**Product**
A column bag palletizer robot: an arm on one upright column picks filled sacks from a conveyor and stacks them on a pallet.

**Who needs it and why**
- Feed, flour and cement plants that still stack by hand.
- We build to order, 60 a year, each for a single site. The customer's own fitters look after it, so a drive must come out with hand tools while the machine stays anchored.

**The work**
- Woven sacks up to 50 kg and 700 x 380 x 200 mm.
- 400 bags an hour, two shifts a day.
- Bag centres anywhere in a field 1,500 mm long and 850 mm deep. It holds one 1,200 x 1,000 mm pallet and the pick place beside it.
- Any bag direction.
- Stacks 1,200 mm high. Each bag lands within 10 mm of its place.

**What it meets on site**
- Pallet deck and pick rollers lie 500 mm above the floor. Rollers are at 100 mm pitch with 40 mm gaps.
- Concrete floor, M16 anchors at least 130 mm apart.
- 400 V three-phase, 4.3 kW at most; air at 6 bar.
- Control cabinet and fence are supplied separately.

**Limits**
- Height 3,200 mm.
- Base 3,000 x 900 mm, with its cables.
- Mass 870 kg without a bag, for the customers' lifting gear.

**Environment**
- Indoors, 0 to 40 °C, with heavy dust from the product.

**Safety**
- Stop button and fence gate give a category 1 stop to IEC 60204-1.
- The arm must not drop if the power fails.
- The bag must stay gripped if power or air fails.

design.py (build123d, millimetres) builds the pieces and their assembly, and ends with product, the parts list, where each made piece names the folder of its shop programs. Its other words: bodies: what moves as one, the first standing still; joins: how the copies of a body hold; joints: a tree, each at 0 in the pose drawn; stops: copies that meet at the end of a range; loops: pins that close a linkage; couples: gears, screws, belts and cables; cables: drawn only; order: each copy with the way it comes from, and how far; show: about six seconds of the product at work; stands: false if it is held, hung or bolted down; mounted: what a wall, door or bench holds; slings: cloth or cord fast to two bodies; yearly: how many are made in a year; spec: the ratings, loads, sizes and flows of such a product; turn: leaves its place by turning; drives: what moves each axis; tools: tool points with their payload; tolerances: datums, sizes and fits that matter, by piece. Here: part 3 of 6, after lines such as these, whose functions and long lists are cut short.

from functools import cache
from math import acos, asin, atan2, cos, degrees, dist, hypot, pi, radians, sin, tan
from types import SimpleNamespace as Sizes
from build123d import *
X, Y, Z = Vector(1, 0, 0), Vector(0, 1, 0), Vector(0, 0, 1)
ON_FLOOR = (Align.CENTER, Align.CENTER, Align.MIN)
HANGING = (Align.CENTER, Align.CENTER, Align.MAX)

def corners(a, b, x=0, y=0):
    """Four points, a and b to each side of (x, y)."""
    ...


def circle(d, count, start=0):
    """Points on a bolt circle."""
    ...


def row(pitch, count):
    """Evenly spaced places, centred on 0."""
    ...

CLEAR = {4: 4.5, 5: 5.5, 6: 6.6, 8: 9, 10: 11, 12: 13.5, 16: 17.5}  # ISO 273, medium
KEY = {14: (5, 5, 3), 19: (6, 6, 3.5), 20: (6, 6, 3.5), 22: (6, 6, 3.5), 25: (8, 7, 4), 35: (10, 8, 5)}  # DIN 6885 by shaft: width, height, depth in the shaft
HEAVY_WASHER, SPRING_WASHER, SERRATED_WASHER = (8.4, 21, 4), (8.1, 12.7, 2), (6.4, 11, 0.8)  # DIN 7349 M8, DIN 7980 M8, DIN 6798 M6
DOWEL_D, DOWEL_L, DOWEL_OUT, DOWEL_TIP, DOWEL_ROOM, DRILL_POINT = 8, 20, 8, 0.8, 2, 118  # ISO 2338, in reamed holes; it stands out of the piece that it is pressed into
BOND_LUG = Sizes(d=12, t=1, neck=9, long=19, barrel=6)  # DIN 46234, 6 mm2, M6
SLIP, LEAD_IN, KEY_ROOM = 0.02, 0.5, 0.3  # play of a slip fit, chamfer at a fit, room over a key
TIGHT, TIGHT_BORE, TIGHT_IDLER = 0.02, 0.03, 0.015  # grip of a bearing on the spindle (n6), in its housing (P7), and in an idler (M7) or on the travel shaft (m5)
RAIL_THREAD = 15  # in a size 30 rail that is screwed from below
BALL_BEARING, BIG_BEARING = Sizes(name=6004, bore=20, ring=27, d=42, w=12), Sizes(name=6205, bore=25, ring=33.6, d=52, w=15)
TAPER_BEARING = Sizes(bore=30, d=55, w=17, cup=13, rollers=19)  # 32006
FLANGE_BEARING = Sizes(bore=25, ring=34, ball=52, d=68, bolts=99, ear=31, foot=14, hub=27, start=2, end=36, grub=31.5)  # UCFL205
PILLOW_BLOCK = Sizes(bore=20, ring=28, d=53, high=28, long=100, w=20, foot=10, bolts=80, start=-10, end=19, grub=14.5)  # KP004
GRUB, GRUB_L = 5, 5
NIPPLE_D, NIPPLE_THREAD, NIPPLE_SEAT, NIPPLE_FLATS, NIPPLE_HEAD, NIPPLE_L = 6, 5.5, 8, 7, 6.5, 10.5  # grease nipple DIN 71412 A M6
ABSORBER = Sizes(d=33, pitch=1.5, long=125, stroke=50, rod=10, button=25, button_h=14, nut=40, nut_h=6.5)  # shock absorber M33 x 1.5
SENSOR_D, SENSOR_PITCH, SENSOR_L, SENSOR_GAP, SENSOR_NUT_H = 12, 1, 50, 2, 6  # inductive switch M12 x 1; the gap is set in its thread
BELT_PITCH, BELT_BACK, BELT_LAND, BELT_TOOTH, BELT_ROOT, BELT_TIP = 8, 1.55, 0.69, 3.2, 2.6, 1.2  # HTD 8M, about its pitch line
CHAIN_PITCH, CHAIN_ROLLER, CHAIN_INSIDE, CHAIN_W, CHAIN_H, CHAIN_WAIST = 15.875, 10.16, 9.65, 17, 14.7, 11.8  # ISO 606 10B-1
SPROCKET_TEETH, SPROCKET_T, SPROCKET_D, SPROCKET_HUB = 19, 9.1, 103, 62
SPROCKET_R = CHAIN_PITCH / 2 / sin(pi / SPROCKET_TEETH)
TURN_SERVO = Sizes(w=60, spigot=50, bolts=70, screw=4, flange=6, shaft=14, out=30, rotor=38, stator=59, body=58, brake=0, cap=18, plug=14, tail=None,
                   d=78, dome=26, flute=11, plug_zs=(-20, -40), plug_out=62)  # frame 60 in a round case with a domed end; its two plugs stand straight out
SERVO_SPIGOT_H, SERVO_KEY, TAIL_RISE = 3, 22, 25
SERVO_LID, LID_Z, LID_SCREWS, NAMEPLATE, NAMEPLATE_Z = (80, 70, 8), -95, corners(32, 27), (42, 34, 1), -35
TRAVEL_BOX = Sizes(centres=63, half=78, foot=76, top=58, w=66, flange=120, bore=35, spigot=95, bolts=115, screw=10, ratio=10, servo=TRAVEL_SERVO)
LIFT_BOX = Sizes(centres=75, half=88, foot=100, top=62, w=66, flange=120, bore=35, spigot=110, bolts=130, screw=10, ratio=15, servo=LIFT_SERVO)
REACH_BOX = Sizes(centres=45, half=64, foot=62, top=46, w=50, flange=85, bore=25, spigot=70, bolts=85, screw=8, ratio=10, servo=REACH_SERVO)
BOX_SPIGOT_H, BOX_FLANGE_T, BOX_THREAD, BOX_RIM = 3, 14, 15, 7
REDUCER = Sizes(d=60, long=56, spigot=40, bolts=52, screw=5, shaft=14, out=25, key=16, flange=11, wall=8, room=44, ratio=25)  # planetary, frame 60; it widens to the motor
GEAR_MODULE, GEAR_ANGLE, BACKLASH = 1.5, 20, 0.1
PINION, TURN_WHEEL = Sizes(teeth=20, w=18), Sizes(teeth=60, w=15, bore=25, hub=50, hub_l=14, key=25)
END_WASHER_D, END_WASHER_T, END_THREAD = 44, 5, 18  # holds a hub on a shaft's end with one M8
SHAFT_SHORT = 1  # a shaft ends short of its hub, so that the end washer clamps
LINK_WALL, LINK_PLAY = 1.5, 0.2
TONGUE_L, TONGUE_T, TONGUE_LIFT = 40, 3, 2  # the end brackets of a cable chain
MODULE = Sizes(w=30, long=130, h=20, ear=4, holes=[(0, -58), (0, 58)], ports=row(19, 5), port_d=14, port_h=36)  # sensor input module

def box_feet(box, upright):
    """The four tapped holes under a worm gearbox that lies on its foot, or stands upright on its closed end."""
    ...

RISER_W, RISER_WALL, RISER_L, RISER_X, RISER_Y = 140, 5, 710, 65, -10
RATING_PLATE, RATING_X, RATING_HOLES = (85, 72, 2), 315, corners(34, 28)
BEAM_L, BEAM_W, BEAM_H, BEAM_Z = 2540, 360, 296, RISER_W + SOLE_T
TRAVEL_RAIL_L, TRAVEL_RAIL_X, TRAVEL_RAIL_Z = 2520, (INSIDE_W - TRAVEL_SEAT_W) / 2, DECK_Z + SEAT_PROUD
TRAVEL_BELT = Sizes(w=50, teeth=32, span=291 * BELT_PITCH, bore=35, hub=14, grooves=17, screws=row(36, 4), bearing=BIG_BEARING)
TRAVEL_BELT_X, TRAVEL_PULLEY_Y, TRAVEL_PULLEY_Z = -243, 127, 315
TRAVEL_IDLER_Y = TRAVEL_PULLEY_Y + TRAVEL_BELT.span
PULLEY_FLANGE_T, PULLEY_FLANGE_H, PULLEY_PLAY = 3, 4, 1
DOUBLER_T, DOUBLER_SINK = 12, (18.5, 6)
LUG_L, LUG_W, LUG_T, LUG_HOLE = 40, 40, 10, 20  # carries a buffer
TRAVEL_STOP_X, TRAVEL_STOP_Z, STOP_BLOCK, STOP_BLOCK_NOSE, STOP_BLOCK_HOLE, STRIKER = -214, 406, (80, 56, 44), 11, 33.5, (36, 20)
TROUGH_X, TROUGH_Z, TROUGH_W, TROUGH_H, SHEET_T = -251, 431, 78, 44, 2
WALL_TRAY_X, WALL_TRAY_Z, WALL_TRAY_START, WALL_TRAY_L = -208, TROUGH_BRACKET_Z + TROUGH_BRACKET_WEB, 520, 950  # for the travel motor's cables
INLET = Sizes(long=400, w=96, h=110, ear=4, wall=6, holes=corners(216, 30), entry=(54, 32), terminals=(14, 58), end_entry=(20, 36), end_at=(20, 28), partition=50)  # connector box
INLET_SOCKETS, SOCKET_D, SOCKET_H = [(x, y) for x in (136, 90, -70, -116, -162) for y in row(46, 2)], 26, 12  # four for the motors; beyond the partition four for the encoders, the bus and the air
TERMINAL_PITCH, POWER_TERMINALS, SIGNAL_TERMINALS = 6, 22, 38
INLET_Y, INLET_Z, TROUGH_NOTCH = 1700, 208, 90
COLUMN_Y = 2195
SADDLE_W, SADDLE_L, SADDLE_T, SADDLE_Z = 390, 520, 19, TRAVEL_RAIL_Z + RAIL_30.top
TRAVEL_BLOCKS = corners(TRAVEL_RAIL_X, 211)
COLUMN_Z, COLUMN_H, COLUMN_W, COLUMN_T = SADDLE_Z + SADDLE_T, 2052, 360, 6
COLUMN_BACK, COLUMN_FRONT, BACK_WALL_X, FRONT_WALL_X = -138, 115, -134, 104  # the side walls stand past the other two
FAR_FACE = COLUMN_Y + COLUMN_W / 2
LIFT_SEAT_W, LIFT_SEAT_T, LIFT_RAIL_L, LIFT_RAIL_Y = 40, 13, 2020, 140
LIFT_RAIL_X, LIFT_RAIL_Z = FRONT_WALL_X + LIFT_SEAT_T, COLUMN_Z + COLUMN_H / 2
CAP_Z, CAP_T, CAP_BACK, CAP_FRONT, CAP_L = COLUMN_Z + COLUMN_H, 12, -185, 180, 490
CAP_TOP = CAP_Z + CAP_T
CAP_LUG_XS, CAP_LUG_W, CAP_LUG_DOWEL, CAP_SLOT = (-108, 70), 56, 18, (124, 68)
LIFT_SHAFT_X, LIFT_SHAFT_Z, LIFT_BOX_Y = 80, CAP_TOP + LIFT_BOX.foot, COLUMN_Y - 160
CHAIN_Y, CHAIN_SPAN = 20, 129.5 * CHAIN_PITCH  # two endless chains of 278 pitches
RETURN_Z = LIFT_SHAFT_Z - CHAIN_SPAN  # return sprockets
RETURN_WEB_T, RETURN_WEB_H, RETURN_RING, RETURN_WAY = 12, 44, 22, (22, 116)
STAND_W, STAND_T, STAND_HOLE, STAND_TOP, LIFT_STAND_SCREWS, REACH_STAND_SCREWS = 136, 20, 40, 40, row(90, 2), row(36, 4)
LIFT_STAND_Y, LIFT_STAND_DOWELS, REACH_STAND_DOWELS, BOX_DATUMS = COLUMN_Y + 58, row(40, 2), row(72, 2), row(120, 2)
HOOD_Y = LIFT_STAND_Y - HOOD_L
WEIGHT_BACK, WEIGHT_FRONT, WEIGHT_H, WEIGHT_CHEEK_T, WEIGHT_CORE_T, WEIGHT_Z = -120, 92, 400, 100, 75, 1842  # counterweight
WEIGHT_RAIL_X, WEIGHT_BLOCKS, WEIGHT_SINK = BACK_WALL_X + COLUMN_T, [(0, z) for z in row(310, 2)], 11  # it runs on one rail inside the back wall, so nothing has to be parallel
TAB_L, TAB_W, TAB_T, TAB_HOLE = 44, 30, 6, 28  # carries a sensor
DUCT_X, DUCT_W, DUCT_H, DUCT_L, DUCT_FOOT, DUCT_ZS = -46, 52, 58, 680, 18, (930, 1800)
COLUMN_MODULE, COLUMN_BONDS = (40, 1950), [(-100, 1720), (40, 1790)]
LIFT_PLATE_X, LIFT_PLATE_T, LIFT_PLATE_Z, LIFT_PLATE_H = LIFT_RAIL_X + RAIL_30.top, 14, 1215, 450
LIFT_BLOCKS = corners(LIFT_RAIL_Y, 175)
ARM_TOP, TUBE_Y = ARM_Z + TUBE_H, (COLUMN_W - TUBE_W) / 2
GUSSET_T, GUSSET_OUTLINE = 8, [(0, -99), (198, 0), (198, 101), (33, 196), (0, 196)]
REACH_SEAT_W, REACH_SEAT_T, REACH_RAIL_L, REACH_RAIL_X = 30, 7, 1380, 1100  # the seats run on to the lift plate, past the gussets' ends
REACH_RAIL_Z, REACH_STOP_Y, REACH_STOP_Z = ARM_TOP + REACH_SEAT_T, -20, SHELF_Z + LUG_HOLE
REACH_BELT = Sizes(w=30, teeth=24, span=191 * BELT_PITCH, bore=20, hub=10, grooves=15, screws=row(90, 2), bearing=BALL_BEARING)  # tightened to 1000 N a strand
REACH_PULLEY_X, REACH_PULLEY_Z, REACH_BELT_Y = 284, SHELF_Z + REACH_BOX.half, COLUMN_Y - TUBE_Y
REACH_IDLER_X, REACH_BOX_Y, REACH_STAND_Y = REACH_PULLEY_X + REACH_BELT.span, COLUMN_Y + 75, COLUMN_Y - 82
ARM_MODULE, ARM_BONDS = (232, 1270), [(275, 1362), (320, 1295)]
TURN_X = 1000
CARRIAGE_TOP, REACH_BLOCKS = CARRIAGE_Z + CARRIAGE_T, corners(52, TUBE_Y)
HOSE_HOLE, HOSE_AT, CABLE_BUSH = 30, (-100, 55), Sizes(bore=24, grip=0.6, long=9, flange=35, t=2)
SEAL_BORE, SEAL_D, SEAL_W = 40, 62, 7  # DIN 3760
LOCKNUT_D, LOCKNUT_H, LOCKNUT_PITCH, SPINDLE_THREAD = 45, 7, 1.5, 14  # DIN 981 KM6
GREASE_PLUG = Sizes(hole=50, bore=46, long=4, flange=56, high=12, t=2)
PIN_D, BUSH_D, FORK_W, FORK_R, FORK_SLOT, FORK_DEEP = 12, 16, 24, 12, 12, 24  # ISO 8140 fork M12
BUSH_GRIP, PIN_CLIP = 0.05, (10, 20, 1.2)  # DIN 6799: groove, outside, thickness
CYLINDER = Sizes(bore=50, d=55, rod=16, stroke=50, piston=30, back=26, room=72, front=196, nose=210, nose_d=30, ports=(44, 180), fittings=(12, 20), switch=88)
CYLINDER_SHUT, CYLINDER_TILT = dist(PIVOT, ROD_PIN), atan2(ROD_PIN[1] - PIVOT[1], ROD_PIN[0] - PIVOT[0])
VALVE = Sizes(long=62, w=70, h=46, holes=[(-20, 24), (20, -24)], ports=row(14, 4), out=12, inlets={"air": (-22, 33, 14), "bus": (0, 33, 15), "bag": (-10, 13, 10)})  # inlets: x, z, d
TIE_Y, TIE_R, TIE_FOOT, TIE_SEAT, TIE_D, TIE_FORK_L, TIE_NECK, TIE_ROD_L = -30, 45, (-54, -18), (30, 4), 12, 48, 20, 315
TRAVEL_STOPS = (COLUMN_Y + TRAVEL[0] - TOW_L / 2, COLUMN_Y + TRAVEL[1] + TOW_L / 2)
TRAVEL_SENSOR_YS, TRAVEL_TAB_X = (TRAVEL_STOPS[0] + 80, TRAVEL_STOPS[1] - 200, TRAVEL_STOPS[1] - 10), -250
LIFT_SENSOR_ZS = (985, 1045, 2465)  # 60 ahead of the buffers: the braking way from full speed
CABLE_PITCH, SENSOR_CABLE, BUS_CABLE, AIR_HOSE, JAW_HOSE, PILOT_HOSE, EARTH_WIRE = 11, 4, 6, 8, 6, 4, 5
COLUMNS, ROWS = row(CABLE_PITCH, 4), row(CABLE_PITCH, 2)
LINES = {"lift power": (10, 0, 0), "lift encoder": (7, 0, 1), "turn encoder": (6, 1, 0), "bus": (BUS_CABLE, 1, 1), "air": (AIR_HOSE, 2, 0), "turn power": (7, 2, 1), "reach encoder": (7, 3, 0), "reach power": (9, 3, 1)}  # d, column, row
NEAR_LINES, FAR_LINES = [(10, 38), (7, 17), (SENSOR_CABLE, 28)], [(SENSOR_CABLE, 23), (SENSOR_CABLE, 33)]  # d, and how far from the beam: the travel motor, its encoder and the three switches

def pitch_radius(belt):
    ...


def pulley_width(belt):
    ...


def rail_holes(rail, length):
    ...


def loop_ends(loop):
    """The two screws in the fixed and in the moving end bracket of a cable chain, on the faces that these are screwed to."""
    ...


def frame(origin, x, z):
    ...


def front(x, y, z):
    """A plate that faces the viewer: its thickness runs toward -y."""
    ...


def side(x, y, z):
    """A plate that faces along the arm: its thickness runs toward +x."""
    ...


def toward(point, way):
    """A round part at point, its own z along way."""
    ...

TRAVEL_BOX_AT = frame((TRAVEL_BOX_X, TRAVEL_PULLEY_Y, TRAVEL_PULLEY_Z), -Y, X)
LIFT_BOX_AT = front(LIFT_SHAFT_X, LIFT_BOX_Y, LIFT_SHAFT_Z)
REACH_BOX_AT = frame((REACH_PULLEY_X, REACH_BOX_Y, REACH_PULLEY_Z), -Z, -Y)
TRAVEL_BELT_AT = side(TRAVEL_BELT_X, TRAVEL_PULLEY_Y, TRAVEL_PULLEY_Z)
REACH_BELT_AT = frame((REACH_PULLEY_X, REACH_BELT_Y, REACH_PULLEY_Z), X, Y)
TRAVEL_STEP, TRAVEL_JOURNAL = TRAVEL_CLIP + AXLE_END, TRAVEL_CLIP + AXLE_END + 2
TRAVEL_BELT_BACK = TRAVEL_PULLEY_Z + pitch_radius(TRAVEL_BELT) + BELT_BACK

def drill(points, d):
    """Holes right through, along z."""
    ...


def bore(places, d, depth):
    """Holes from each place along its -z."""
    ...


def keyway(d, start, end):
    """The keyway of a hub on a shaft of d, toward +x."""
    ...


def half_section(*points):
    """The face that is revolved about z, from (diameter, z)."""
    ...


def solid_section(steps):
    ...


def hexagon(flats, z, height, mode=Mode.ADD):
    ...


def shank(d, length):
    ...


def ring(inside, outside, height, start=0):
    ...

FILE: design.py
def absorber_nut():
    with BuildPart() as part:
        add(ring(ABSORBER.d, ABSORBER.nut, ABSORBER.nut_h))
        with PolarLocations(ABSORBER.nut / 2, 4):
            Box(3, 5, ABSORBER.nut_h, align=ON_FLOOR, mode=Mode.SUBTRACT)
    return part.part


def dowel():
    d, tip = DOWEL_D, DOWEL_TIP
    with BuildPart() as pin:
        revolve(half_section((0, 0), (d - 2 * tip, 0), (d, tip), (d, DOWEL_L - tip), (d - 2 * tip, DOWEL_L), (0, DOWEL_L)), Axis.Z)
    return pin.part


def bond_lug():
    """Its wire leaves along +x."""
    b = BOND_LUG
    with BuildPart() as part:
        Cylinder(b.d / 2, b.t, align=ON_FLOOR)
        Box(b.long, b.barrel - 1, b.t, align=(Align.MIN, Align.CENTER, Align.MIN))
        with Locations(toward((b.neck, 0, (b.barrel + b.t) / 2), X)):
            Cylinder(b.barrel / 2, b.long - b.neck, align=ON_FLOOR)
        drill([(0, 0)], SERRATED_WASHER[0])
    return part.part


def cable_bush():
    """Its flange lies on z = 0."""
    b, d = CABLE_BUSH, HOSE_HOLE + CABLE_BUSH.grip
    with BuildPart() as bush:
        revolve(half_section((b.bore, -b.long), (d - 2, -b.long), (d, 2 - b.long), (d, 0), (b.flange, 0), (b.flange, b.t), (b.bore + 2 * b.t, b.t), (b.bore, 0)), Axis.Z)
    return bush.part


def grease_plug():
    """Its rim lies on z = 0."""
    p, d = GREASE_PLUG, GREASE_PLUG.hole + CABLE_BUSH.grip
    with BuildPart() as plug:
        revolve(half_section((0, -p.long), (d - 2, -p.long), (d, 1 - p.long), (d, 0), (p.flange, 0), (p.flange, p.high), (0, p.high)), Axis.Z)
        fillet(plug.edges().sort_by(Axis.Z)[-1], p.high - p.t)
        revolve(half_section((0, -p.long), (p.bore, -p.long), (p.bore, p.t), (p.bore - p.high, p.high - p.t), (0, p.high - p.t)), Axis.Z, mode=Mode.SUBTRACT)
    return plug.part


@cache
def make_sensor():
    """Its sensing face is z = 0."""
    with BuildPart() as sensor:
        Cylinder(SENSOR_D / 2, SENSOR_L, align=HANGING)
        chamfer(sensor.edges().filter_by(GeomType.CIRCLE), 0.6)
    return sensor.part


def rail_section(rail, play):
    w, n, h = rail.w / 2 + play, rail.waist / 2 + play, rail.h
    half = [(w, 0), (w, 0.45 * h), (n, 0.58 * h), (n, 0.68 * h), (w, 0.8 * h), (w, 0.95 * h + play), (w - 0.05 * h, h + play)]
    return Face(Wire.make_polygon([(0, y, z) for y, z in half] + [(0, -y, z) for y, z in half[::-1]]))


def profile_rail(rail, length, seated=None):
    with BuildPart() as part:
        extrude(rail_section(rail, 0), length / 2, both=True)
        with Locations(*[(x, y, rail.h) for x, y in rail_holes(rail, seated or length)]):
            CounterBoreHole(rail.hole / 2, rail.head / 2, rail.sink)
    return part.part


def tapped_rail(rail, length):
    with BuildPart() as part:
        extrude(rail_section(rail, 0), length / 2, both=True)
        bore([toward((x, y, 0), -Z) for x, y in rail_holes(rail, length)], rail.screw, RAIL_THREAD)
    return part.part


def guide_block(rail):
    with BuildPart() as block:
        with Locations((0, 0, rail.top)):
            Box(rail.block_l, rail.block_w, rail.top - rail.gap, align=HANGING)
        chamfer(block.edges().filter_by(Axis.X).group_by(Axis.Z)[-1], 0.8)
        extrude(rail_section(rail, 0.05), rail.over, both=True, mode=Mode.SUBTRACT)
        bore([Pos(x, y, rail.top) for x, y in rail.holes], rail.screw, rail.deep)
    return block.part


def grease_port(rail):
    return toward((rail.over / 2, 0, (rail.h + rail.top - 1) / 2), X)


def guide_block_caps(rail):
    """The ball returns with their wipers."""
    with BuildPart() as caps:
        with Locations((0, 0, rail.gap)):
            Box(rail.over, rail.block_w - 2, rail.top - rail.gap - 1.5, align=ON_FLOOR)
            Box(rail.block_l, rail.block_w, rail.top, align=ON_FLOOR, mode=Mode.SUBTRACT)
        extrude(rail_section(rail, 0.15), rail.over, both=True, mode=Mode.SUBTRACT)
        bore([grease_port(rail)], NIPPLE_D, NIPPLE_SEAT)
    return caps.part


def grease_nipple():
    with BuildPart() as nipple:
        shank(NIPPLE_D, NIPPLE_THREAD)
        hexagon(NIPPLE_FLATS, 0, 3)
        revolve(half_section((0, 3), (4.5, 3), (4.5, 6), (NIPPLE_HEAD, 7.5), (4, NIPPLE_L), (0, NIPPLE_L)), Axis.Z)
    return nipple.part


def along_loop(r, span, s, out=0):
    """The point that lies s along a loop over two equal wheels, from the top of the first, and out from its pitch line."""
    if s < span:
        return s, r + out
    if s < span + pi * r:
        return span + (r + out) * sin((s - span) / r), (r + out) * cos((s - span) / r)
    x, y = along_loop(r, span, s - span - pi * r, out)
    return span - x, -y


def timing_belt(belt):
    r, count = pitch_radius(belt), belt.teeth + round(2 * belt.span / BELT_PITCH)
    tooth = [(-BELT_ROOT, 0), (-BELT_TIP, BELT_TOOTH), (BELT_TIP, BELT_TOOTH), (BELT_ROOT, 0)]
    inside = Wire.make_polygon([along_loop(r, belt.span, (k + 0.5) * BELT_PITCH + s, -BELT_LAND - deep) for k in range(count) for s, deep in tooth])
    with BuildSketch() as back:
        with Locations((belt.span / 2, 0)):
            SlotCenterToCenter(belt.span, 2 * (r + BELT_BACK))
    with BuildPart() as part:
        extrude(Pos(0, 0, -belt.w / 2) * Face(back.face().outer_wire(), [inside]), belt.w, Z, clean=False)
    return part.part


def toothed_wheel(belt):
    r = pitch_radius(belt) - BELT_LAND - 0.05
    with BuildPart() as wheel:
        with BuildSketch():
            Circle(r)
            with PolarLocations(r, belt.teeth, 180 / belt.teeth):
                Polygon((0.5, BELT_ROOT + 0.4), (-BELT_TOOTH - 0.2, BELT_TIP + 0.3), (-BELT_TOOTH - 0.2, -BELT_TIP - 0.3), (0.5, -BELT_ROOT - 0.4), align=None, mode=Mode.SUBTRACT)
        extrude(amount=belt.w / 2 + PULLEY_PLAY, both=True)
        with Locations(*[(0, 0, z) for z in row(pulley_width(belt) - PULLEY_FLANGE_T, 2)]):
            Cylinder(r + PULLEY_FLANGE_H, PULLEY_FLANGE_T)
    return wheel.part


def timing_pulley(belt):
    with BuildPart() as pulley:
        add(toothed_wheel(belt))
        with Locations((0, 0, pulley_width(belt) / 2)):
            Cylinder(belt.bore / 2 + 11, belt.hub, align=ON_FLOOR)
        drill([(0, 0)], belt.bore)
        keyway(belt.bore, -belt.w, belt.w + belt.hub)
    return pulley.part


def timing_idler(belt):
    with BuildPart() as idler:
        add(toothed_wheel(belt))
        drill([(0, 0)], belt.bearing.d - 5)
        bore([toward(way * pulley_width(belt) / 2, way) for way in (Z, -Z)], belt.bearing.d - TIGHT_IDLER, belt.bearing.w)
    return idler.part


def inner_ring(bearing):
    return ring(bearing.bore, bearing.ring, bearing.w)


def outer_ring(bearing):
    return ring(bearing.ring + 0.1, bearing.d, bearing.w)


def roller_chains():
    """A pair, matched in length."""
    count, half = SPROCKET_TEETH + round(2 * CHAIN_SPAN / CHAIN_PITCH), CHAIN_SPAN / CHAIN_PITCH + SPROCKET_TEETH / 2

    def at(k, out=0):
        laps, k = divmod(k, half)
        straight = min(k * CHAIN_PITCH, CHAIN_SPAN)
        s = straight + (k - straight / CHAIN_PITCH) * 2 * pi * SPROCKET_R / SPROCKET_TEETH
        return along_loop(SPROCKET_R, CHAIN_SPAN, s + laps * (CHAIN_SPAN + pi * SPROCKET_R), out)

    edges = [Wire.make_polygon([at(k + s, way * h / 2) for k in range(count) for s, h in ((0, CHAIN_H), (0.5, CHAIN_WAIST))]) for way in (1, -1)]
    plates = [Solid.extrude(Pos(0, 0, z) * Face(edges[0], edges[1:]), Z * (CHAIN_W - CHAIN_INSIDE) / 2) for z in (-CHAIN_W / 2, CHAIN_INSIDE / 2)]
    rollers = [Solid.make_cylinder(CHAIN_ROLLER / 2, CHAIN_INSIDE + 1, Plane((*at(k), -CHAIN_INSIDE / 2 - 0.5))) for k in range(count)]
    with BuildPart() as chain:
        add(plates + rollers, clean=False)
    return Part([Pos(0, 0, z) * chain.solid() for z in (-CHAIN_Y, CHAIN_Y)])


def sprocket_plate():
    """A gap between two teeth points along +x."""
    seat = CHAIN_ROLLER / 2 + 0.1
    with BuildPart() as plate:
        with BuildSketch():
            Circle(SPROCKET_D / 2)
            with PolarLocations(SPROCKET_R, SPROCKET_TEETH):
                Circle(seat, mode=Mode.SUBTRACT)
                Polygon((-0.45 * seat, -0.88 * seat), (4, -1.5 * seat), (4, 1.5 * seat), (-0.45 * seat, 0.88 * seat), align=None, mode=Mode.SUBTRACT)
        extrude(amount=SPROCKET_T / 2, both=True)
    return plate.part


def lift_sprocket():
    with BuildPart() as sprocket:
        add(sprocket_plate())
        Cylinder(SPROCKET_HUB / 2, CHAIN_Y, align=ON_FLOOR)
        drill([(0, 0)], LIFT_BOX.bore)
        keyway(LIFT_BOX.bore, -SPROCKET_T, CHAIN_Y)
    return sprocket.part


def return_sprocket():
    with BuildPart() as sprocket:
        add(sprocket_plate())
        Cylinder(SPROCKET_HUB / 2 - 5, BALL_BEARING.w)
        drill([(0, 0)], BALL_BEARING.ring + 0.1)
        Cylinder(BALL_BEARING.ring / 2 + 4.05, 6.1, mode=Mode.SUBTRACT)  # the row of balls
    return sprocket.part


def return_ring():
    with BuildPart() as part:
        add(ring(BALL_BEARING.bore, BALL_BEARING.ring, RETURN_RING, RETURN_WEB_T / 2 - CHAIN_Y))
        add(ring(BALL_BEARING.bore, BALL_BEARING.ring + 8, 6, -3))
    return part.part


def insert_ring(unit, middle):
    """The inner ring of a housed bearing, with its row of balls and the thread of its grub screw."""
    with BuildPart() as part:
        add(ring(unit.bore, unit.ring, unit.end - unit.start, unit.start))
        add(ring(unit.bore, unit.ring + 10, 8, middle - 4))
        bore([toward((unit.ring / 2, 0, unit.grub), X)], GRUB, unit.ring / 2)
    return part.part


def flange_bearing_housing():
    unit = FLANGE_BEARING
    with BuildPart() as housing:
        with BuildSketch():
            Circle(unit.d / 2)
            with Locations(*[(x, 0) for x in row(unit.bolts, 2)]):
                Circle(unit.ear / 2)
            Polygon(*[(s * x, s * y) for s in (1, -1) for x, y in ((-12.7, 31.5), (-55.3, 14.3), (-55.3, -14.3), (-12.7, -31.5))], align=None)
        extrude(amount=unit.foot)
        Cylinder(unit.d / 2 - 3, unit.hub, align=ON_FLOOR)
        drill([(0, 0)], unit.ring + 0.1)
        with Locations((0, 0, unit.foot + 2)):
            Cylinder(unit.ring / 2 + 5.05, 8.1, mode=Mode.SUBTRACT)
        drill([(x, 0) for x in row(unit.bolts, 2)], CLEAR[12])
    return housing.part


def pillow_block_housing():
    """The shaft runs along z, and the foot lies toward -x."""
    unit = PILLOW_BLOCK
    with BuildPart() as housing:
        with BuildSketch():
            Circle(unit.d / 2)
            Rectangle(unit.high, unit.d - 6, align=(Align.MAX, Align.CENTER))
            with Locations((-unit.high, 0)):
                Rectangle(unit.foot, unit.long, align=(Align.MIN, Align.CENTER))
        extrude(amount=unit.w / 2 - 1, both=True)
        drill([(0, 0)], unit.ring + 0.1)
        Cylinder(unit.ring / 2 + 5.05, 8.1, mode=Mode.SUBTRACT)
        bore([toward((unit.foot - unit.high, y, 0), X) for y in row(unit.bolts, 2)], CLEAR[8], unit.foot)
    return housing.part


def taper_cup():
    b = TAPER_BEARING
    with BuildPart() as cup:
        revolve(half_section((44.2, 0), (b.d, 0), (b.d, b.cup), (51.6, b.cup)), Axis.Z)
    return cup.part


def taper_cone():
    """The inner ring with its rollers."""
    b = TAPER_BEARING
    with BuildPart() as cone:
        revolve(half_section((b.bore, 0), (35, 0), (35, 2), (40.5, 14), (43, 14), (43, b.w), (b.bore, b.w)), Axis.Z)
        with PolarLocations(21.2, b.rollers):
            with Locations(Location((0, 0, 8), (0, 14, 0))):
                Cone(2.75, 3.1, 11)
    return cone.part


def lock_nut():
    with BuildPart() as part:
        add(ring(TAPER_BEARING.bore, LOCKNUT_D, LOCKNUT_H))
        with PolarLocations(LOCKNUT_D / 2, 4):
            Box(4, 5, LOCKNUT_H, align=ON_FLOOR, mode=Mode.SUBTRACT)
    return part.part


def lip_seal():
    with BuildPart() as seal:
        revolve(half_section((SEAL_BORE + 2, 0), (SEAL_D, 0), (SEAL_D, SEAL_W), (SEAL_D - 4, SEAL_W), (SEAL_D - 4, 2), (SEAL_BORE + 6, 2), (SEAL_BORE + 5, SEAL_W - 1), (SEAL_BORE, SEAL_W - 1), (SEAL_BORE, SEAL_W - 2)), Axis.Z)
    return seal.part


def keyed_stub(d, start, end, key=SERVO_KEY):
    """A motor's or reducer's shaft end with its key."""
    w, h, deep = KEY[d]
    revolve(solid_section([(d - SLIP, start, end)]), Axis.Z)
    with Locations((0, 0, end - 2)):
        Box(d / 2 + h - deep, w, key, align=(Align.MIN, Align.CENTER, Align.MAX))


def servo_case(s):
    """The flange's face is z = 0, the shaft points along +z, and the plugs stand on +y."""
    holes = circle(s.bolts, 4, 45)
    with BuildPart() as case:
        with BuildSketch():
            RectangleRounded(s.w, s.w, 0.07 * s.w)
        extrude(amount=-s.body)
        with Locations(*[(1.08 * x, 1.08 * y, -s.flange) for x, y in holes]):  # room for the screws
            Cylinder(0.14 * s.w, s.body, align=HANGING, mode=Mode.SUBTRACT)
        with Locations(*[Rot(0, 0, turn) * Pos(s.w / 2, y, -2 * s.flange) for turn in (0, 180, 270) for y in row(0.1 * s.w, 4)]):  # cooling grooves
            Box(0.05 * s.w, 0.035 * s.w, s.body - s.brake - 4 * s.flange, align=HANGING, mode=Mode.SUBTRACT)
        with Locations((0, 0, -s.body)):
            Cylinder(0.42 * s.w, s.cap, align=HANGING)
        fillet(case.edges().sort_by(Axis.Z)[0], 0.05 * s.w)
        Cylinder(s.spigot / 2 - SLIP, SERVO_SPIGOT_H, align=ON_FLOOR)
        add(servo_plugs(s))
        if s.lid:
            add(servo_lid(s))
        drill(holes, CLEAR[s.screw])
        bore([Pos(0, 0, -s.flange)], s.stator, s.body - 2 * s.flange)
        bore([Pos(0, 0, -s.body)], 0.7 * s.w, s.cap - 3)
        bore([Pos(0, 0, SERVO_SPIGOT_H)], s.shaft + 0.05, s.body + SERVO_SPIGOT_H)
    return case.part


def servo_stator(s):
    return ring(s.rotor + 1, s.stator, s.body - s.brake - 4 * s.flange, s.brake + 2 * s.flange - s.body)


def servo_brake(s):
    return ring(s.shaft + 9, s.stator, s.brake, s.flange - s.body)


def servo_encoder(s):
    return ring(s.shaft / 2 + 1, 0.55 * s.w, s.cap / 2, -s.body - s.cap / 2)


def servo_rotor(s):
    back, magnets = s.flange - s.body + 0.05, s.brake + 2 * s.flange - s.body
    with BuildPart() as rotor:
        revolve(solid_section([(s.shaft / 2, -s.body - s.cap / 2, -s.body), (s.shaft - SLIP, -s.body, back), (s.shaft + 8, back, magnets), (s.rotor, magnets, -2 * s.flange), (s.shaft + 8, -2 * s.flange, -s.flange - 0.05)]), Axis.Z)
        keyed_stub(s.shaft, -s.flange - 1, s.out)
    return rotor.part


def plug_places(s):
    """The elbows of the power plug and the encoder plug, and where their cables leave."""
    elbows = [Vector(x * s.w, s.w / 2 + s.plug, z) for x, z in ((0.12, 1.9 * s.plug - s.body), (-0.12, 0.7 * s.plug - s.body))]
    return [(elbow, elbow + s.way * 2.2 * s.plug) for elbow in elbows[:1 if s.tail else 2]]


def servo_plugs(s):
    with BuildPart() as plugs:
        for elbow, end in plug_places(s):
            with Locations(toward(elbow - Y * s.plug, Y)):
                Box(s.plug, s.plug, 1.5 * s.plug, align=ON_FLOOR)
            with Locations(toward(elbow, s.way)):
                Cylinder(0.45 * s.plug, (end - elbow).length, align=ON_FLOOR)
    return plugs.part


def servo_lid(s):
    """The cover of the terminals with its four screws, and the blank nameplate."""
    face = Plane((0, s.w / 2, 0), X, Y)
    with BuildPart() as lid:
        for (w, long, t), z in ((SERVO_LID, LID_Z), (NAMEPLATE, NAMEPLATE_Z)):
            with BuildSketch(face):
                with Locations((0, -z)):
                    RectangleRounded(w, long, 0.08 * w)
            extrude(amount=t)
        with Locations(*[face.location * Pos(x, y - LID_Z, SERVO_LID[2]) for x, y in LID_SCREWS]):
            Cylinder(3.5, 2, align=ON_FLOOR)
    return lid.part


def servo_tail(s):
    high, w, long = s.tail
    with BuildPart() as tail:
        with Locations((TAIL_RISE, 0, -s.body - s.cap)):
            Box(high, w, long, align=HANGING)
        fillet(tail.edges().filter_by(Axis.Y).group_by(Axis.Z)[0], 6)
    return tail.part


def box_inside(box):
    """What a worm gearbox hides: the worm's outer radius, sleeve and bearing bore, the hollow shaft, and the wheel's bearing bore and seat."""
    sleeve = box.servo.shaft + 13
    return Sizes(worm=round(0.22 * box.centres), sleeve=sleeve, tunnel=sleeve + 18, cover=sleeve + 42, hollow=box.bore + 15, bearing=box.bore + 41, seat=round(0.42 * box.w), wide=15, end=box.half - 24)


def worm_frame(box):
    """At the motor's face, with z along the worm."""
    return frame((-box.flange, box.centres, 0), Y, X)


def box_housing(box, upright):
    s, inside, high, face, corner = box.servo, box_inside(box), box.foot + box.centres + box.top, box.w - BOX_SPIGOT_H, round(0.42 * box.half)
    middle = high / 2 - box.foot
    with BuildPart() as housing:
        with BuildSketch():
            with Locations((0, middle)):
                RectangleRounded(2 * box.half, high, 4)
        extrude(amount=face, both=True)
        with BuildSketch(Plane.XY.offset(0.62 * box.w), Plane.XY.offset(-1.62 * box.w)):  # the faces are sunk between rim, corners and boss
            with Locations((0, middle)):
                Rectangle(2 * (box.half - BOX_RIM), high - 2 * BOX_RIM)
            with Locations(*corners(box.half, high / 2, y=middle)[::1 if upright else 2]):
                RectangleRounded(2 * corner, 2 * corner, 8, mode=Mode.SUBTRACT)
        extrude(amount=box.w, mode=Mode.SUBTRACT)
        with Locations(*[(x, y, z) for x, y in ((box.half, -0.2 * box.foot), (-box.half, -0.2 * box.foot)) for z in row(0.2 * box.w, 5)]):  # cooling ribs
            Box(8, box.foot, 0.1 * box.w, mode=Mode.SUBTRACT)
        Cylinder(box.bolts / 2 + 10, 2 * box.w)
        revolve(solid_section([(box.spigot - 2 * SLIP, -box.w - BOX_SPIGOT_H, box.w + BOX_SPIGOT_H)]), Axis.Z)
        with Locations(worm_frame(box)):
            Cylinder(0.38 * s.w, box.flange - box.half + 4, align=ON_FLOOR)
        with BuildSketch(Plane(worm_frame(box))):
            RectangleRounded(s.w, s.w, 0.07 * s.w)
        extrude(amount=BOX_FLANGE_T)
        motor_face = worm_frame(box) * Rot(180, 0, 0)
        bore([motor_face], s.spigot, SERVO_SPIGOT_H + 1)
        bore([motor_face], inside.tunnel, box.flange + box.half - 8)
        bore([toward((box.half, box.centres, 0), X)], inside.cover, 2)
        bore([motor_face * Pos(x, y) for x, y in circle(s.bolts, 4, 45)], s.screw, BOX_FLANGE_T)
        Cylinder(box.centres - inside.worm + 4, 2 * inside.seat, mode=Mode.SUBTRACT)
        drill([(0, 0)], inside.bearing)
        bore([toward((x, y, way.Z * box.w), way) for way in (Z, -Z) for x, y in circle(box.bolts, 4, 45)], box.screw, BOX_THREAD)
        bore([toward((x, y, way.Z * box.w), way) for way in (Z, -Z) for x, y in circle(box.bolts, 4)], 7, 5)
        bore([toward(p, X if upright else -Y) for p in box_feet(box, upright)], box.screw, BOX_THREAD)
    return housing.part


def box_worm(box):
    """In the worm's own frame."""
    s, inside = box.servo, box_inside(box)
    neck, end, rib = s.out + 6, box.flange + inside.end, round(0.12 * box.centres)
    with BuildPart() as worm:
        revolve(solid_section([(inside.sleeve - 0.05, SERVO_SPIGOT_H + 2, neck - 4), (inside.sleeve + 5, neck - 4, neck), (2 * inside.worm - 7, neck, end - 4), (inside.sleeve + 5, end - 4, end), (inside.sleeve - 0.05, end, end + 12)]), Axis.Z)
        with Locations(*[(0, 0, box.flange + z) for z in row(rib, 5)]):
            Cylinder(inside.worm - 0.25, rib / 2)
        bore([toward((0, 0, 0), -Z)], s.shaft, s.out + 1)
        keyway(s.shaft, 0, s.out + 1)
    return worm.part


def box_wheel(box):
    inside = box_inside(box)
    return ring(inside.hollow + 8, 2 * (box.centres - inside.worm) - 0.5, inside.seat, -inside.seat / 2)


def box_hollow_shaft(box):
    inside, end = box_inside(box), box.w + BOX_SPIGOT_H
    with BuildPart() as shaft:
        Cylinder(inside.hollow / 2 - 0.025, 2 * end)
        Cylinder(inside.hollow / 2 + 4, 2 * inside.seat - 0.1)
        drill([(0, 0)], box.bore)
        keyway(box.bore, -end, end)
    return shaft.part


def box_bearings(box):
    """Two taper roller bearings for the wheel, and two bearings for the worm."""
    inside, neck = box_inside(box), box.servo.out + 2
    with BuildPart() as bearings:
        with Locations((0, 0, inside.seat), (0, 0, -inside.seat - inside.wide)):
            add(ring(inside.hollow, inside.bearing, inside.wide))
        with Locations(*[worm_frame(box) * Pos(0, 0, z) for z in (neck - 12.05, box.flange + inside.end + 0.05)]):
            add(ring(inside.sleeve, inside.tunnel, 12))
    return bearings.part


def box_seals(box):
    inside = box_inside(box)
    with BuildPart() as seals:
        with Locations((0, 0, box.w - SEAL_W), (0, 0, -box.w)):
            add(ring(inside.hollow, inside.bearing, SEAL_W))
        with Locations(worm_frame(box) * Pos(0, 0, SERVO_SPIGOT_H + 4)):
            add(ring(inside.sleeve, inside.tunnel, SEAL_W))
        with Locations(toward((box.half, box.centres, 0), X)):  # the worm's end cover
            Cylinder(inside.cover / 2, 2, align=HANGING)
    return seals.part


def round_servo_case(s):
    """The flange's face is z = 0, the shaft points along +z, and the plugs stand on +y."""
    holes, end = circle(s.bolts, 4, 45), -s.body - s.cap
    with BuildPart() as case:
        Cylinder(s.d / 2, -end, align=HANGING)
        fillet(case.edges().sort_by(Axis.Z)[0], s.dome)
        with Locations(*[(1.04 * x, 1.04 * y, -s.flange) for x, y in holes]):  # room for the screws
            Cylinder(s.flute / 2, -end, align=HANGING, mode=Mode.SUBTRACT)
        Cylinder(s.spigot / 2 - SLIP, SERVO_SPIGOT_H, align=ON_FLOOR)
        with Locations(*[toward((0, s.plug_out, z), Y) for z in s.plug_zs]):
            Cylinder(s.plug / 2, s.plug_out - s.w / 2, align=HANGING)
        drill(holes, CLEAR[s.screw])
        bore([Pos(0, 0, -s.flange)], s.stator, s.body - 2 * s.flange)
        bore([Pos(0, 0, -s.body)], 0.7 * s.w, s.cap - 3)
        bore([Pos(0, 0, SERVO_SPIGOT_H)], s.shaft + 0.05, s.body + SERVO_SPIGOT_H)
    return case.part


def reducer_case():
    """The output face is z = 0, and the shaft points along +z."""
    r, s = REDUCER, TURN_SERVO
    with BuildPart() as case:
        revolve(half_section((0, 0), (r.d, 0), (r.d, -r.wall), (s.d, r.flange - r.long), (s.d, -r.long), (0, -r.long)), Axis.Z)
        revolve(solid_section([(r.spigot - 2 * SLIP, -r.wall, SERVO_SPIGOT_H)]), Axis.Z)
        back = toward((0, 0, -r.long), -Z)
        bore([back], s.spigot, SERVO_SPIGOT_H + 1)
        bore([back], s.shaft + 12.05, r.long - r.wall)
        bore([Pos(0, 0, -r.wall)], r.room, r.long - r.wall - s.out - 2)
        drill([(0, 0)], r.shaft + 0.05)
        bore([Pos(x, y) for x, y in circle(r.bolts, 4, 45)], r.screw, 10)
        bore([back * Pos(x, y) for x, y in circle(s.bolts, 4, 45)], s.screw, r.flange)
    return case.part


def reducer_carrier():
    """The output shaft with its planet carrier and planets; their teeth are not drawn."""
    r = REDUCER
    with BuildPart() as carrier:
        keyed_stub(r.shaft, -r.wall - 1, r.out, r.key)
        with Locations((0, 0, -r.wall - 0.05)):
            Cylinder(r.room / 2 - 1, 5, align=HANGING)
        with Locations(*[(x, y, -r.wall - 5) for x, y in circle(25, 3)]):
            Cylinder(8, r.long - r.wall - TURN_SERVO.out - 11.1, align=HANGING)
    return carrier.part

def reducer_sun():
    r, s = REDUCER, TURN_SERVO
    floor = s.out + 2 - r.long
    with BuildPart() as sun:
        revolve(solid_section([(s.shaft + 12, SERVO_SPIGOT_H + 2 - r.long, floor + 0.05), (r.room - 4, floor + 0.05, floor + 3.9), (8, floor + 3.9, -r.wall - 5.1)]), Axis.Z)
        bore([toward((0, 0, -r.long), -Z)], s.shaft, s.out + 1)
        keyway(s.shaft, -r.long, s.out + 1 - r.long)
    return sun.part


def spur_teeth(teeth):
    """The outline of an involute gear, with a tooth on +x; each of a pair is thinned by half the backlash."""
    pitch, angle = GEAR_MODULE * teeth / 2, radians(GEAR_ANGLE)
    base, root, tip = pitch * cos(angle), pitch - 1.25 * GEAR_MODULE, pitch + GEAR_MODULE

    def flank(r, k, side):
        roll = acos(min(1, base / r))
        half = (pi - BACKLASH / GEAR_MODULE) / 2 / teeth + tan(angle) - angle - tan(roll) + roll
        return Vector(r, 0).rotate(Axis.Z, 360 * k / teeth + side * degrees(half))

    radii, edges = [max(base, root) + (tip - max(base, root)) * share ** 2 for share in (0, 0.25, 0.5, 0.75, 1)], []
    for k in range(teeth):
        edges += [Edge.make_spline([flank(r, k, side) for r in radii]) for side in (-1, 1)]
        edges += [Edge.make_line(flank(root, k, side), flank(base, k, side)) for side in (-1, 1) if base > root]
        edges += [Edge.make_line(flank(tip, k, -1), flank(tip, k, 1)), Edge.make_line(flank(root, k, 1), flank(root, k + 1, -1))]
    return Face(Wire(edges))


def turn_pinion():
    """z = 0 is the reducer's face; it ends flush with the shaft."""
    with BuildPart() as pinion:
        extrude(Pos(0, 0, REDUCER.out) * spur_teeth(PINION.teeth), PINION.w, -Z)
        drill([(0, 0)], REDUCER.shaft)
        keyway(REDUCER.shaft, 0, REDUCER.out)
    return pinion.part


def turn_wheel():
    """Its hub stands on z = 0."""
    g = TURN_WHEEL
    with BuildPart() as wheel:
        extrude(Pos(0, 0, g.hub_l) * spur_teeth(g.teeth), g.w, Z)
        Cylinder(g.hub / 2, g.hub_l, align=ON_FLOOR)
        drill([(0, 0)], g.bore)
        keyway(g.bore, 0, g.hub_l + g.w)
    return wheel.part


def fork(z, way):
    """A fork round a pin along y at z, with its back toward way."""
    with Locations(toward((0, 0, z), Y)):
        Cylinder(FORK_R, FORK_W)
    with Locations((0, 0, z + way * (FORK_DEEP + 8) / 2)):
        Box(2 * FORK_R, FORK_W, FORK_DEEP + 8)
    with Locations((0, 0, z)):
        Box(2 * FORK_DEEP, FORK_SLOT, 2 * FORK_DEEP, mode=Mode.SUBTRACT)
    bore([toward((0, FORK_W / 2, z), Y)], PIN_D, FORK_W)


def cylinder_barrel():
    """From its rear pin along z; the fittings stand on -y."""
    c = CYLINDER
    with BuildPart() as barrel:
        revolve(solid_section([(c.d, c.back, c.front), (c.nose_d, c.front, c.nose)]), Axis.Z)
        fork(0, 1)
        for z, d in zip(c.ports, c.fittings):  # the thicker one, on the port that shuts the jaw, is a pilot-operated check valve
            with Locations(toward((0, -c.d / 2 + 2, z), -Y)):
                Cylinder(d / 2, 10, align=ON_FLOOR)
        bore([Pos(0, 0, c.room + c.piston + c.stroke)], c.bore, c.piston + c.stroke)
        bore([Pos(0, 0, c.nose)], c.rod + 0.05, c.nose - c.room)
    return barrel.part


def cylinder_switch():
    """The magnetic switch sits on the barrel's +x side, and is set along it."""
    with BuildPart() as switch:
        with Locations((CYLINDER.d / 2, 0, 0)):
            Box(10, 8, 24)
        Cylinder(CYLINDER.d / 2, CYLINDER.stroke, mode=Mode.SUBTRACT)
    return switch.part


def cylinder_rod():
    c = CYLINDER
    with BuildPart() as rod:
        revolve(solid_section([(c.bore - 0.1, c.room, c.room + c.piston), (c.rod, c.room + c.piston, CYLINDER_SHUT - FORK_DEEP - 1)]), Axis.Z)
        hexagon(19, CYLINDER_SHUT - FORK_DEEP - 14, 6)
        fork(CYLINDER_SHUT, -1)
    return rod.part


def tie_fork():
    with BuildPart() as part:
        revolve(solid_section([(TIE_NECK, FORK_DEEP, TIE_FORK_L)]), Axis.Z)
        fork(0, 1)
        bore([Pos(0, 0, TIE_FORK_L)], TIE_D, TIE_FORK_L - FORK_DEEP)
    return part.part


def clevis_pin():
    (groove, _, t), d, grip = PIN_CLIP, PIN_D - 0.05, FORK_W + 0.3
    with BuildPart() as pin:
        revolve(half_section((0, 3), (PIN_D + 6, 3), (PIN_D + 6, 0), (d, 0), (d, -grip), (groove, -grip), (groove, -grip - t - 0.05), (d, -grip - t - 0.05), (PIN_D - 1, -FORK_W - 5), (0, -FORK_W - 5)), Axis.Z)
    return pin.part


def pin_clip():
    groove, outside, t = PIN_CLIP
    with BuildPart() as clip:
        add(ring(groove, outside, t))
        Box(0.83 * groove, outside, t, align=(Align.CENTER, Align.MAX, Align.MIN), mode=Mode.SUBTRACT)
    return clip.part


def loop_line(loop):
    """The middle line of a cable chain: fixed run, bend about the origin, and the arched moving run."""
    slope = 2 * atan2(loop.rise, loop.moving)
    start, top = Vector(0, -loop.r), Vector(-loop.r * sin(slope), loop.r * cos(slope))
    end = Vector(loop.moving, loop.r + loop.rise)
    upper = Edge.make_tangent_arc(top, (cos(slope), sin(slope)), end) if loop.rise else Edge.make_line(top, end)
    return [Edge.make_line((loop.fixed, -loop.r), start), Edge.make_three_point_arc(start, (-loop.r, 0), top), upper]


def cable_chain(loop):
    size, line = loop.size, Wire(loop_line(loop))
    count = round(line.length / size.pitch)
    pins = [line.position_at(k / count) for k in range(count + 1)]
    with BuildPart() as chain:
        solids = []
        for k, (a, b) in enumerate(zip(pins, pins[1:])):
            link, w, plate = frame((a + b) / 2, b - a, Z), size.w - k % 2 * 2 * (LINK_WALL + LINK_PLAY), link_plate((b - a).length, size.h)
            solids += [Solid.extrude(link * Pos(0, 0, way * w / 2) * plate, Z * -way * LINK_WALL) for way in (-1, 1)]
            solids += [Solid.make_box(size.pitch / 2, LINK_WALL, w - LINK_WALL, Plane(link * Pos(-size.pitch / 4, y - LINK_WALL / 2, (LINK_WALL - w) / 2))) for y in row(size.h - LINK_WALL - 1, 2)]
            solids += [Solid.make_cylinder(size.h / 8, LINK_WALL, Plane((a.X, a.Y, z - LINK_WALL / 2))) for z in row(size.w - 2 * LINK_WALL, 2) if k]
        add(solids)
        for (x, y, _), _ in loop_ends(loop):
            with Locations((x - 0.3 * size.h, y, 0)):
                Box(TONGUE_L + 0.6 * size.h, TONGUE_T, size.w - 1, align=(Align.CENTER, Align.MIN, Align.CENTER))
        bore([toward(p, -Y) for end in loop_ends(loop) for p in end], CLEAR[5], TONGUE_T)
    return chain.part


def link_plate(pitch, h):
    a, r = pitch / 2, h / 2
    return Face(Wire([Edge.make_line((-a, -r), (a, -r)), Edge.make_three_point_arc((a, -r), (a + r, 0), (a, r)), Edge.make_line((a, r), (-a, r)), Edge.make_three_point_arc((-a, r), (-a - r, 0), (-a, -r))]))


def inlet_box():
    """The cabinet's cables and the air plug into its lid; a screening partition parts the motors' side from the signals'."""
    with BuildPart() as box:
        with BuildSketch():
            RectangleRounded(INLET.long, INLET.w, 8)
        extrude(amount=INLET.h)
        Box(INLET.long + 52, INLET.w - 16, INLET.ear, align=ON_FLOOR)
        with Locations(*[(x, y, INLET.h) for x, y in INLET_SOCKETS]):
            Cylinder(SOCKET_D / 2, SOCKET_H, align=ON_FLOOR)
        with Locations((0, 0, INLET.h / 2)):
            Box(INLET.long - 2 * INLET.wall, INLET.w - 2 * INLET.wall, INLET.h - 2 * INLET.ear, mode=Mode.SUBTRACT)
        with Locations((INLET.partition, 0, INLET.terminals[0] + 2)):
            Box(2, INLET.w - INLET.wall, INLET.h - INLET.terminals[0] - 3, align=ON_FLOOR)
        bore([Pos(x, y, INLET.h + SOCKET_H) for x, y in INLET_SOCKETS], SOCKET_D - 6, SOCKET_H - 1)
        bore([Pos(x, y, INLET.ear) for x, y in INLET.holes], CLEAR[6], INLET.ear)
        add(inlet_entries(), mode=Mode.SUBTRACT)
    return box.part


def inlet_entries():
    """The frames that grip the cables: in the lid those to the column, in the ends those of the travel axis."""
    with BuildPart() as entries:
        with BuildSketch(Plane.XY.offset(INLET.h)):
            RectangleRounded(*INLET.entry, 5)
        extrude(amount=-INLET.ear)
        with BuildSketch(Plane.YZ.offset(-INLET.long / 2), Plane.YZ.offset(INLET.long / 2 - INLET.wall)):
            with Locations(INLET.end_at):
                RectangleRounded(*INLET.end_entry, 5)
        extrude(amount=INLET.wall)
    return entries.part


def inlet_terminals():
    """Terminal blocks on a rail between the box's walls."""
    low, high = INLET.terminals
    with BuildPart() as terminals:
        with Locations((0, 0, low)):
            Box(INLET.long - 2 * INLET.wall, 35, 2, align=ON_FLOOR)
        for count, way in ((POWER_TERMINALS, 1), (SIGNAL_TERMINALS, -1)):
            middle = INLET.partition + way * (4 + count * TERMINAL_PITCH / 2)
            with Locations((middle, 0, low)):
                Box(count * TERMINAL_PITCH, 48, high - low, align=ON_FLOOR)
            with Locations(*[(middle + x, y, high) for x in row(TERMINAL_PITCH, count) for y in (-19, 19)]):
                Box(4, 4, 8, align=HANGING, mode=Mode.SUBTRACT)
    return terminals.part


def inlet_grommets():
    with BuildPart() as grommets:
        add(inlet_entries())
        for lines, way in ((NEAR_LINES, X), (FAR_LINES, -X)):
            for d, out in lines:
                bore([toward(way * INLET.long / 2 + Vector(0, INLET.end_at[0], out), way)], d, INLET.wall)
        for d, column, line in LINES.values():
            bore([Pos(-COLUMNS[column], -ROWS[line], INLET.h)], d, INLET.ear)
        bore([Pos(0, 0, INLET.h)], EARTH_WIRE, INLET.ear)
    return grommets.part


def input_module():
    with BuildPart() as module:
        Box(MODULE.w, MODULE.long, MODULE.ear, align=ON_FLOOR)
        with BuildSketch():
            RectangleRounded(MODULE.w, MODULE.long - 28, 4)
        extrude(amount=MODULE.h)
        with Locations(*[(0, y) for y in MODULE.ports]):  # M12 plugs in their sockets
            Cylinder(MODULE.port_d / 2, MODULE.port_h, align=ON_FLOOR)
        drill(MODULE.holes, CLEAR[4])
    return module.part


def valve_terminal():
    with BuildPart() as valve:
        Box(VALVE.long, VALVE.w, VALVE.h, align=ON_FLOOR)
        with Locations((0, 0, VALVE.h)):  # the gap between its two valves
            Box(VALVE.long, 2, VALVE.h, mode=Mode.SUBTRACT)
        with Locations(*[toward((-VALVE.long / 2, y, z), -X) for y in VALVE.ports for z in (VALVE.h - 10, VALVE.h - 24)]):
            Cylinder(5, 6, align=ON_FLOOR)
        for x, z, d in VALVE.inlets.values():  # a push-in fitting, an M12 plug and an M8 plug
            with Locations(toward((x, -VALVE.w / 2, z), -Y)):
                Cylinder(d / 2, VALVE.out, align=ON_FLOOR)
        drill(VALVE.holes, CLEAR[4])
    return valve.part


# ================================================================ where every copy stands, body by body
def on(place, points, z=0, way=Z):
    """Round parts at points (x, y) of a piece's own frame."""
    return [place * toward((x, y, z), way) for x, y in points]


def keys(at, seats):
    """The places of a shaft's keys, by their size."""
    found = {}
    for d, middle, length in seats:
        found.setdefault(f"Key {KEY[d][0]}x{length}", []).append(at * frame((d / 2 - KEY[d][2], 0, middle), Z, X))
    return found


def shaft_ends(at, shaft, count):
    ends = [at * toward((0, 0, shaft.steps[0][1] - SHAFT_SHORT), -Z), at * Pos(0, 0, shaft.steps[-1][2] + SHAFT_SHORT)][:count]
    return {"End washer": ends, "End screw": [end * Pos(0, 0, END_WASHER_T) for end in ends]}


def servo_fixed(axis, at, s):
    parts = ["case", "stator", "encoder"] + ["brake"] * bool(s.brake) + ["plug"] * bool(s.tail)
    return {**{f"{axis} servo {part}": [at] for part in parts}, f"Motor screw M{s.screw}": on(at, circle(s.bolts, 4, 45), -s.flange, -Z)}


def box_fixed(axis, at):
    return {f"{axis} gearbox {part}": [at] for part in ("housing", "bearings", "seals")}


def box_output(axis, at):
    return {f"{axis} gearbox wheel": [at], f"{axis} gearbox hollow shaft": [at], f"{axis} shaft": [at]}


def box_input(axis, at):
    return {f"{axis} gearbox worm": [at], f"{axis} servo rotor": [at]}


def idler_bearings(at, belt):
    return [at * Pos(0, 0, z) for z in (-pulley_width(belt) / 2, pulley_width(belt) / 2 - belt.bearing.w)]


def idler_core(axis, at, belt):
    return {f"{axis} bearing inner ring": idler_bearings(at, belt), f"{axis} spacer": [at * Pos(0, 0, belt.bearing.w - pulley_width(belt) / 2)]}


def rail_screws(rails, rail, length):
    return [p for at in rails for p in on(at, rail_holes(rail, length), rail.h - rail.sink)]


def tongue_screws(at, loop, end):
    return [at * toward(Vector(p) + Y * TONGUE_T, Y) for p in loop_ends(loop)[end]]


def grub_screw(at, unit):
    return at * toward((unit.bore / 2 - SLIP / 2 + GRUB_L, 0, unit.grub), X)


def guide_blocks(size, rail, places, outward):
    """Each block's grease nipple stands on its outer end."""
    places = [at * Rot(0, 0, 0 if out > 0 else 180) for at, out in zip(places, outward)]
    return {f"Guide block {size}": places, f"Guide block {size} caps": places, "Grease nipple": [at * grease_port(rail) for at in places]}


def dowels(at, points, z=0, way=Z):
    """Dowels that stand out of a piece's face."""
    return [p * Pos(0, 0, DOWEL_OUT - DOWEL_L) for p in on(at, points, z, way)]


def bonds(places):
    """Where the earth wire is screwed to bare steel."""
    return {"Bond lug": places, "Bond washer": [at * Pos(0, 0, BOND_LUG.t) for at in places], "Bond screw": [at * Pos(0, 0, BOND_LUG.t + SERRATED_WASHER[2]) for at in places]}


WALL_X, NEAR_FACE, BOTH = -BEAM_W / 2, COLUMN_Y - COLUMN_W / 2, (-1, 1)
RISERS = [Pos(RISER_X, y, RISER_W) for y in (RISER_Y, BEAM_L - RISER_Y)]
BEAM_ENDS = [(0, -Y), (BEAM_L, Y)]
RISER_ENDS = [at * Rot(0, 0, turn) for at in RISERS for turn in (0, 180)]
RATING_AT, WALL_TRAY_AT = front(RATING_X, RISER_Y - RISER_W / 2, RISER_W / 2), Pos(WALL_TRAY_X, WALL_TRAY_START, WALL_TRAY_Z)
TRAVEL_RAILS = [frame((s * TRAVEL_RAIL_X, BEAM_L / 2, TRAVEL_RAIL_Z), Y, Z) for s in BOTH]
LIFT_RAILS = [frame((LIFT_RAIL_X, COLUMN_Y + s * LIFT_RAIL_Y, LIFT_RAIL_Z), Z, X) for s in BOTH]
REACH_RAILS = [Pos(REACH_RAIL_X, COLUMN_Y + s * TUBE_Y, REACH_RAIL_Z) for s in BOTH]
TRAVEL_BLOCKS_AT = [frame((x, COLUMN_Y + y, TRAVEL_RAIL_Z), Y, Z) for x, y in TRAVEL_BLOCKS]
LIFT_BLOCKS_AT = [frame((LIFT_RAIL_X, COLUMN_Y + y, LIFT_PLATE_Z + z), Z, X) for y, z in LIFT_BLOCKS]
REACH_BLOCKS_AT = [Pos(TURN_X + x, COLUMN_Y + y, REACH_RAIL_Z) for x, y in REACH_BLOCKS]
WEIGHT_RAIL_AT, WEIGHT_BLOCKS_AT = frame((WEIGHT_RAIL_X, COLUMN_Y, LIFT_RAIL_Z), Z, X), [frame((WEIGHT_RAIL_X, COLUMN_Y, WEIGHT_Z + z), Z, X) for _, z in WEIGHT_BLOCKS]
TRAVEL_WORM_AT, LIFT_WORM_AT, REACH_WORM_AT = [at * worm_frame(box) for at, box in ((TRAVEL_BOX_AT, TRAVEL_BOX), (LIFT_BOX_AT, LIFT_BOX), (REACH_BOX_AT, REACH_BOX))]
TRAVEL_SERVO_AT, LIFT_SERVO_AT, REACH_SERVO_AT = TRAVEL_WORM_AT * Rot(0, 0, 180), LIFT_WORM_AT, REACH_WORM_AT * Rot(0, 0, 180)
TRAVEL_SHAFT_AT, LIFT_SHAFT_AT, REACH_SHAFT_AT = frame(TRAVEL_BOX_AT.position, Y, -X), frame(LIFT_BOX_AT.position, X, Y), frame(REACH_BOX_AT.position, X, -Y)
TRAVEL_IDLER_AT, REACH_IDLER_AT = TRAVEL_BELT_AT * Pos(TRAVEL_BELT.span, 0, 0), REACH_BELT_AT * Pos(REACH_BELT.span, 0, 0)
DOUBLER_AT, OUTBOARD_AT = side(WALL_X - DOUBLER_T, 0, 0), TRAVEL_SHAFT_AT * Pos(0, 0, TRAVEL_JOURNAL)
GUARD_AT, SLIDE_AT, INLET_AT = [frame(p, -Y, -X) for p in ((WALL_X - DOUBLER_T, TRAVEL_PULLEY_Y, TRAVEL_PULLEY_Z), (WALL_X, TRAVEL_IDLER_Y, TRAVEL_PULLEY_Z), (WALL_X, INLET_Y, INLET_Z))]
ABSORBERS = [toward((TRAVEL_STOP_X, y, TRAVEL_STOP_Z), way) for y, way in zip(TRAVEL_STOPS, (Y, -Y))]
STOP_BLOCK_MIDDLES = [at * Pos(0, 0, -ABSORBER.button_h - ABSORBER.stroke - STOP_BLOCK_NOSE - STOP_BLOCK[0] / 2) for at in ABSORBERS]
SADDLE_AT, CAP_AT, TOW_SHELF_AT = Pos(0, COLUMN_Y, SADDLE_Z), Pos(0, COLUMN_Y, CAP_Z), frame((TRAVEL_BELT_X, COLUMN_Y, TRAVEL_BELT_BACK), Y, Z)
CAP_LUGS = [frame((x, COLUMN_Y + s * COLUMN_W / 2, CAP_Z - LUG_T), X * s, Z) for x in CAP_LUG_XS for s in BOTH]
LIFT_STAND_AT, REACH_STAND_AT = front(LIFT_SHAFT_X, LIFT_STAND_Y + STAND_T, LIFT_SHAFT_Z), front(REACH_PULLEY_X, REACH_STAND_Y + STAND_T, REACH_PULLEY_Z)
LIFT_BEARING_AT, REACH_BEARING_AT = frame(LIFT_STAND_AT.position, X, Y), REACH_STAND_AT * Pos(0, 0, STAND_T)
BEARING_BOLTS = [(x, 0) for x in row(FLANGE_BEARING.bolts, 2)]
HOOD_AT, RETURN_AT = Pos(LIFT_SHAFT_X, HOOD_Y, CAP_TOP), side(FRONT_WALL_X, COLUMN_Y, RETURN_Z)
RETURN_WHEELS = [frame((LIFT_SHAFT_X, COLUMN_Y + s * CHAIN_Y, RETURN_Z), -X, Y * s) for s in BOTH]
DUCTS = [frame((DUCT_X, FAR_FACE, z), -X, Y) for z in DUCT_ZS]
COLUMN_MODULE_AT, ARM_MODULE_AT = frame((COLUMN_MODULE[0], FAR_FACE, COLUMN_MODULE[1]), -X, Y), frame((ARM_MODULE[0], FAR_FACE + GUSSET_T, ARM_MODULE[1]), -X, Y)
TRAVEL_TABS = [frame((TRAVEL_TAB_X, y, TROUGH_Z), Y, -X) for y in TRAVEL_SENSOR_YS]
LIFT_TABS = [frame((COLUMN_FRONT - TAB_T, FAR_FACE, z), -Z, X) for z in LIFT_SENSOR_ZS]
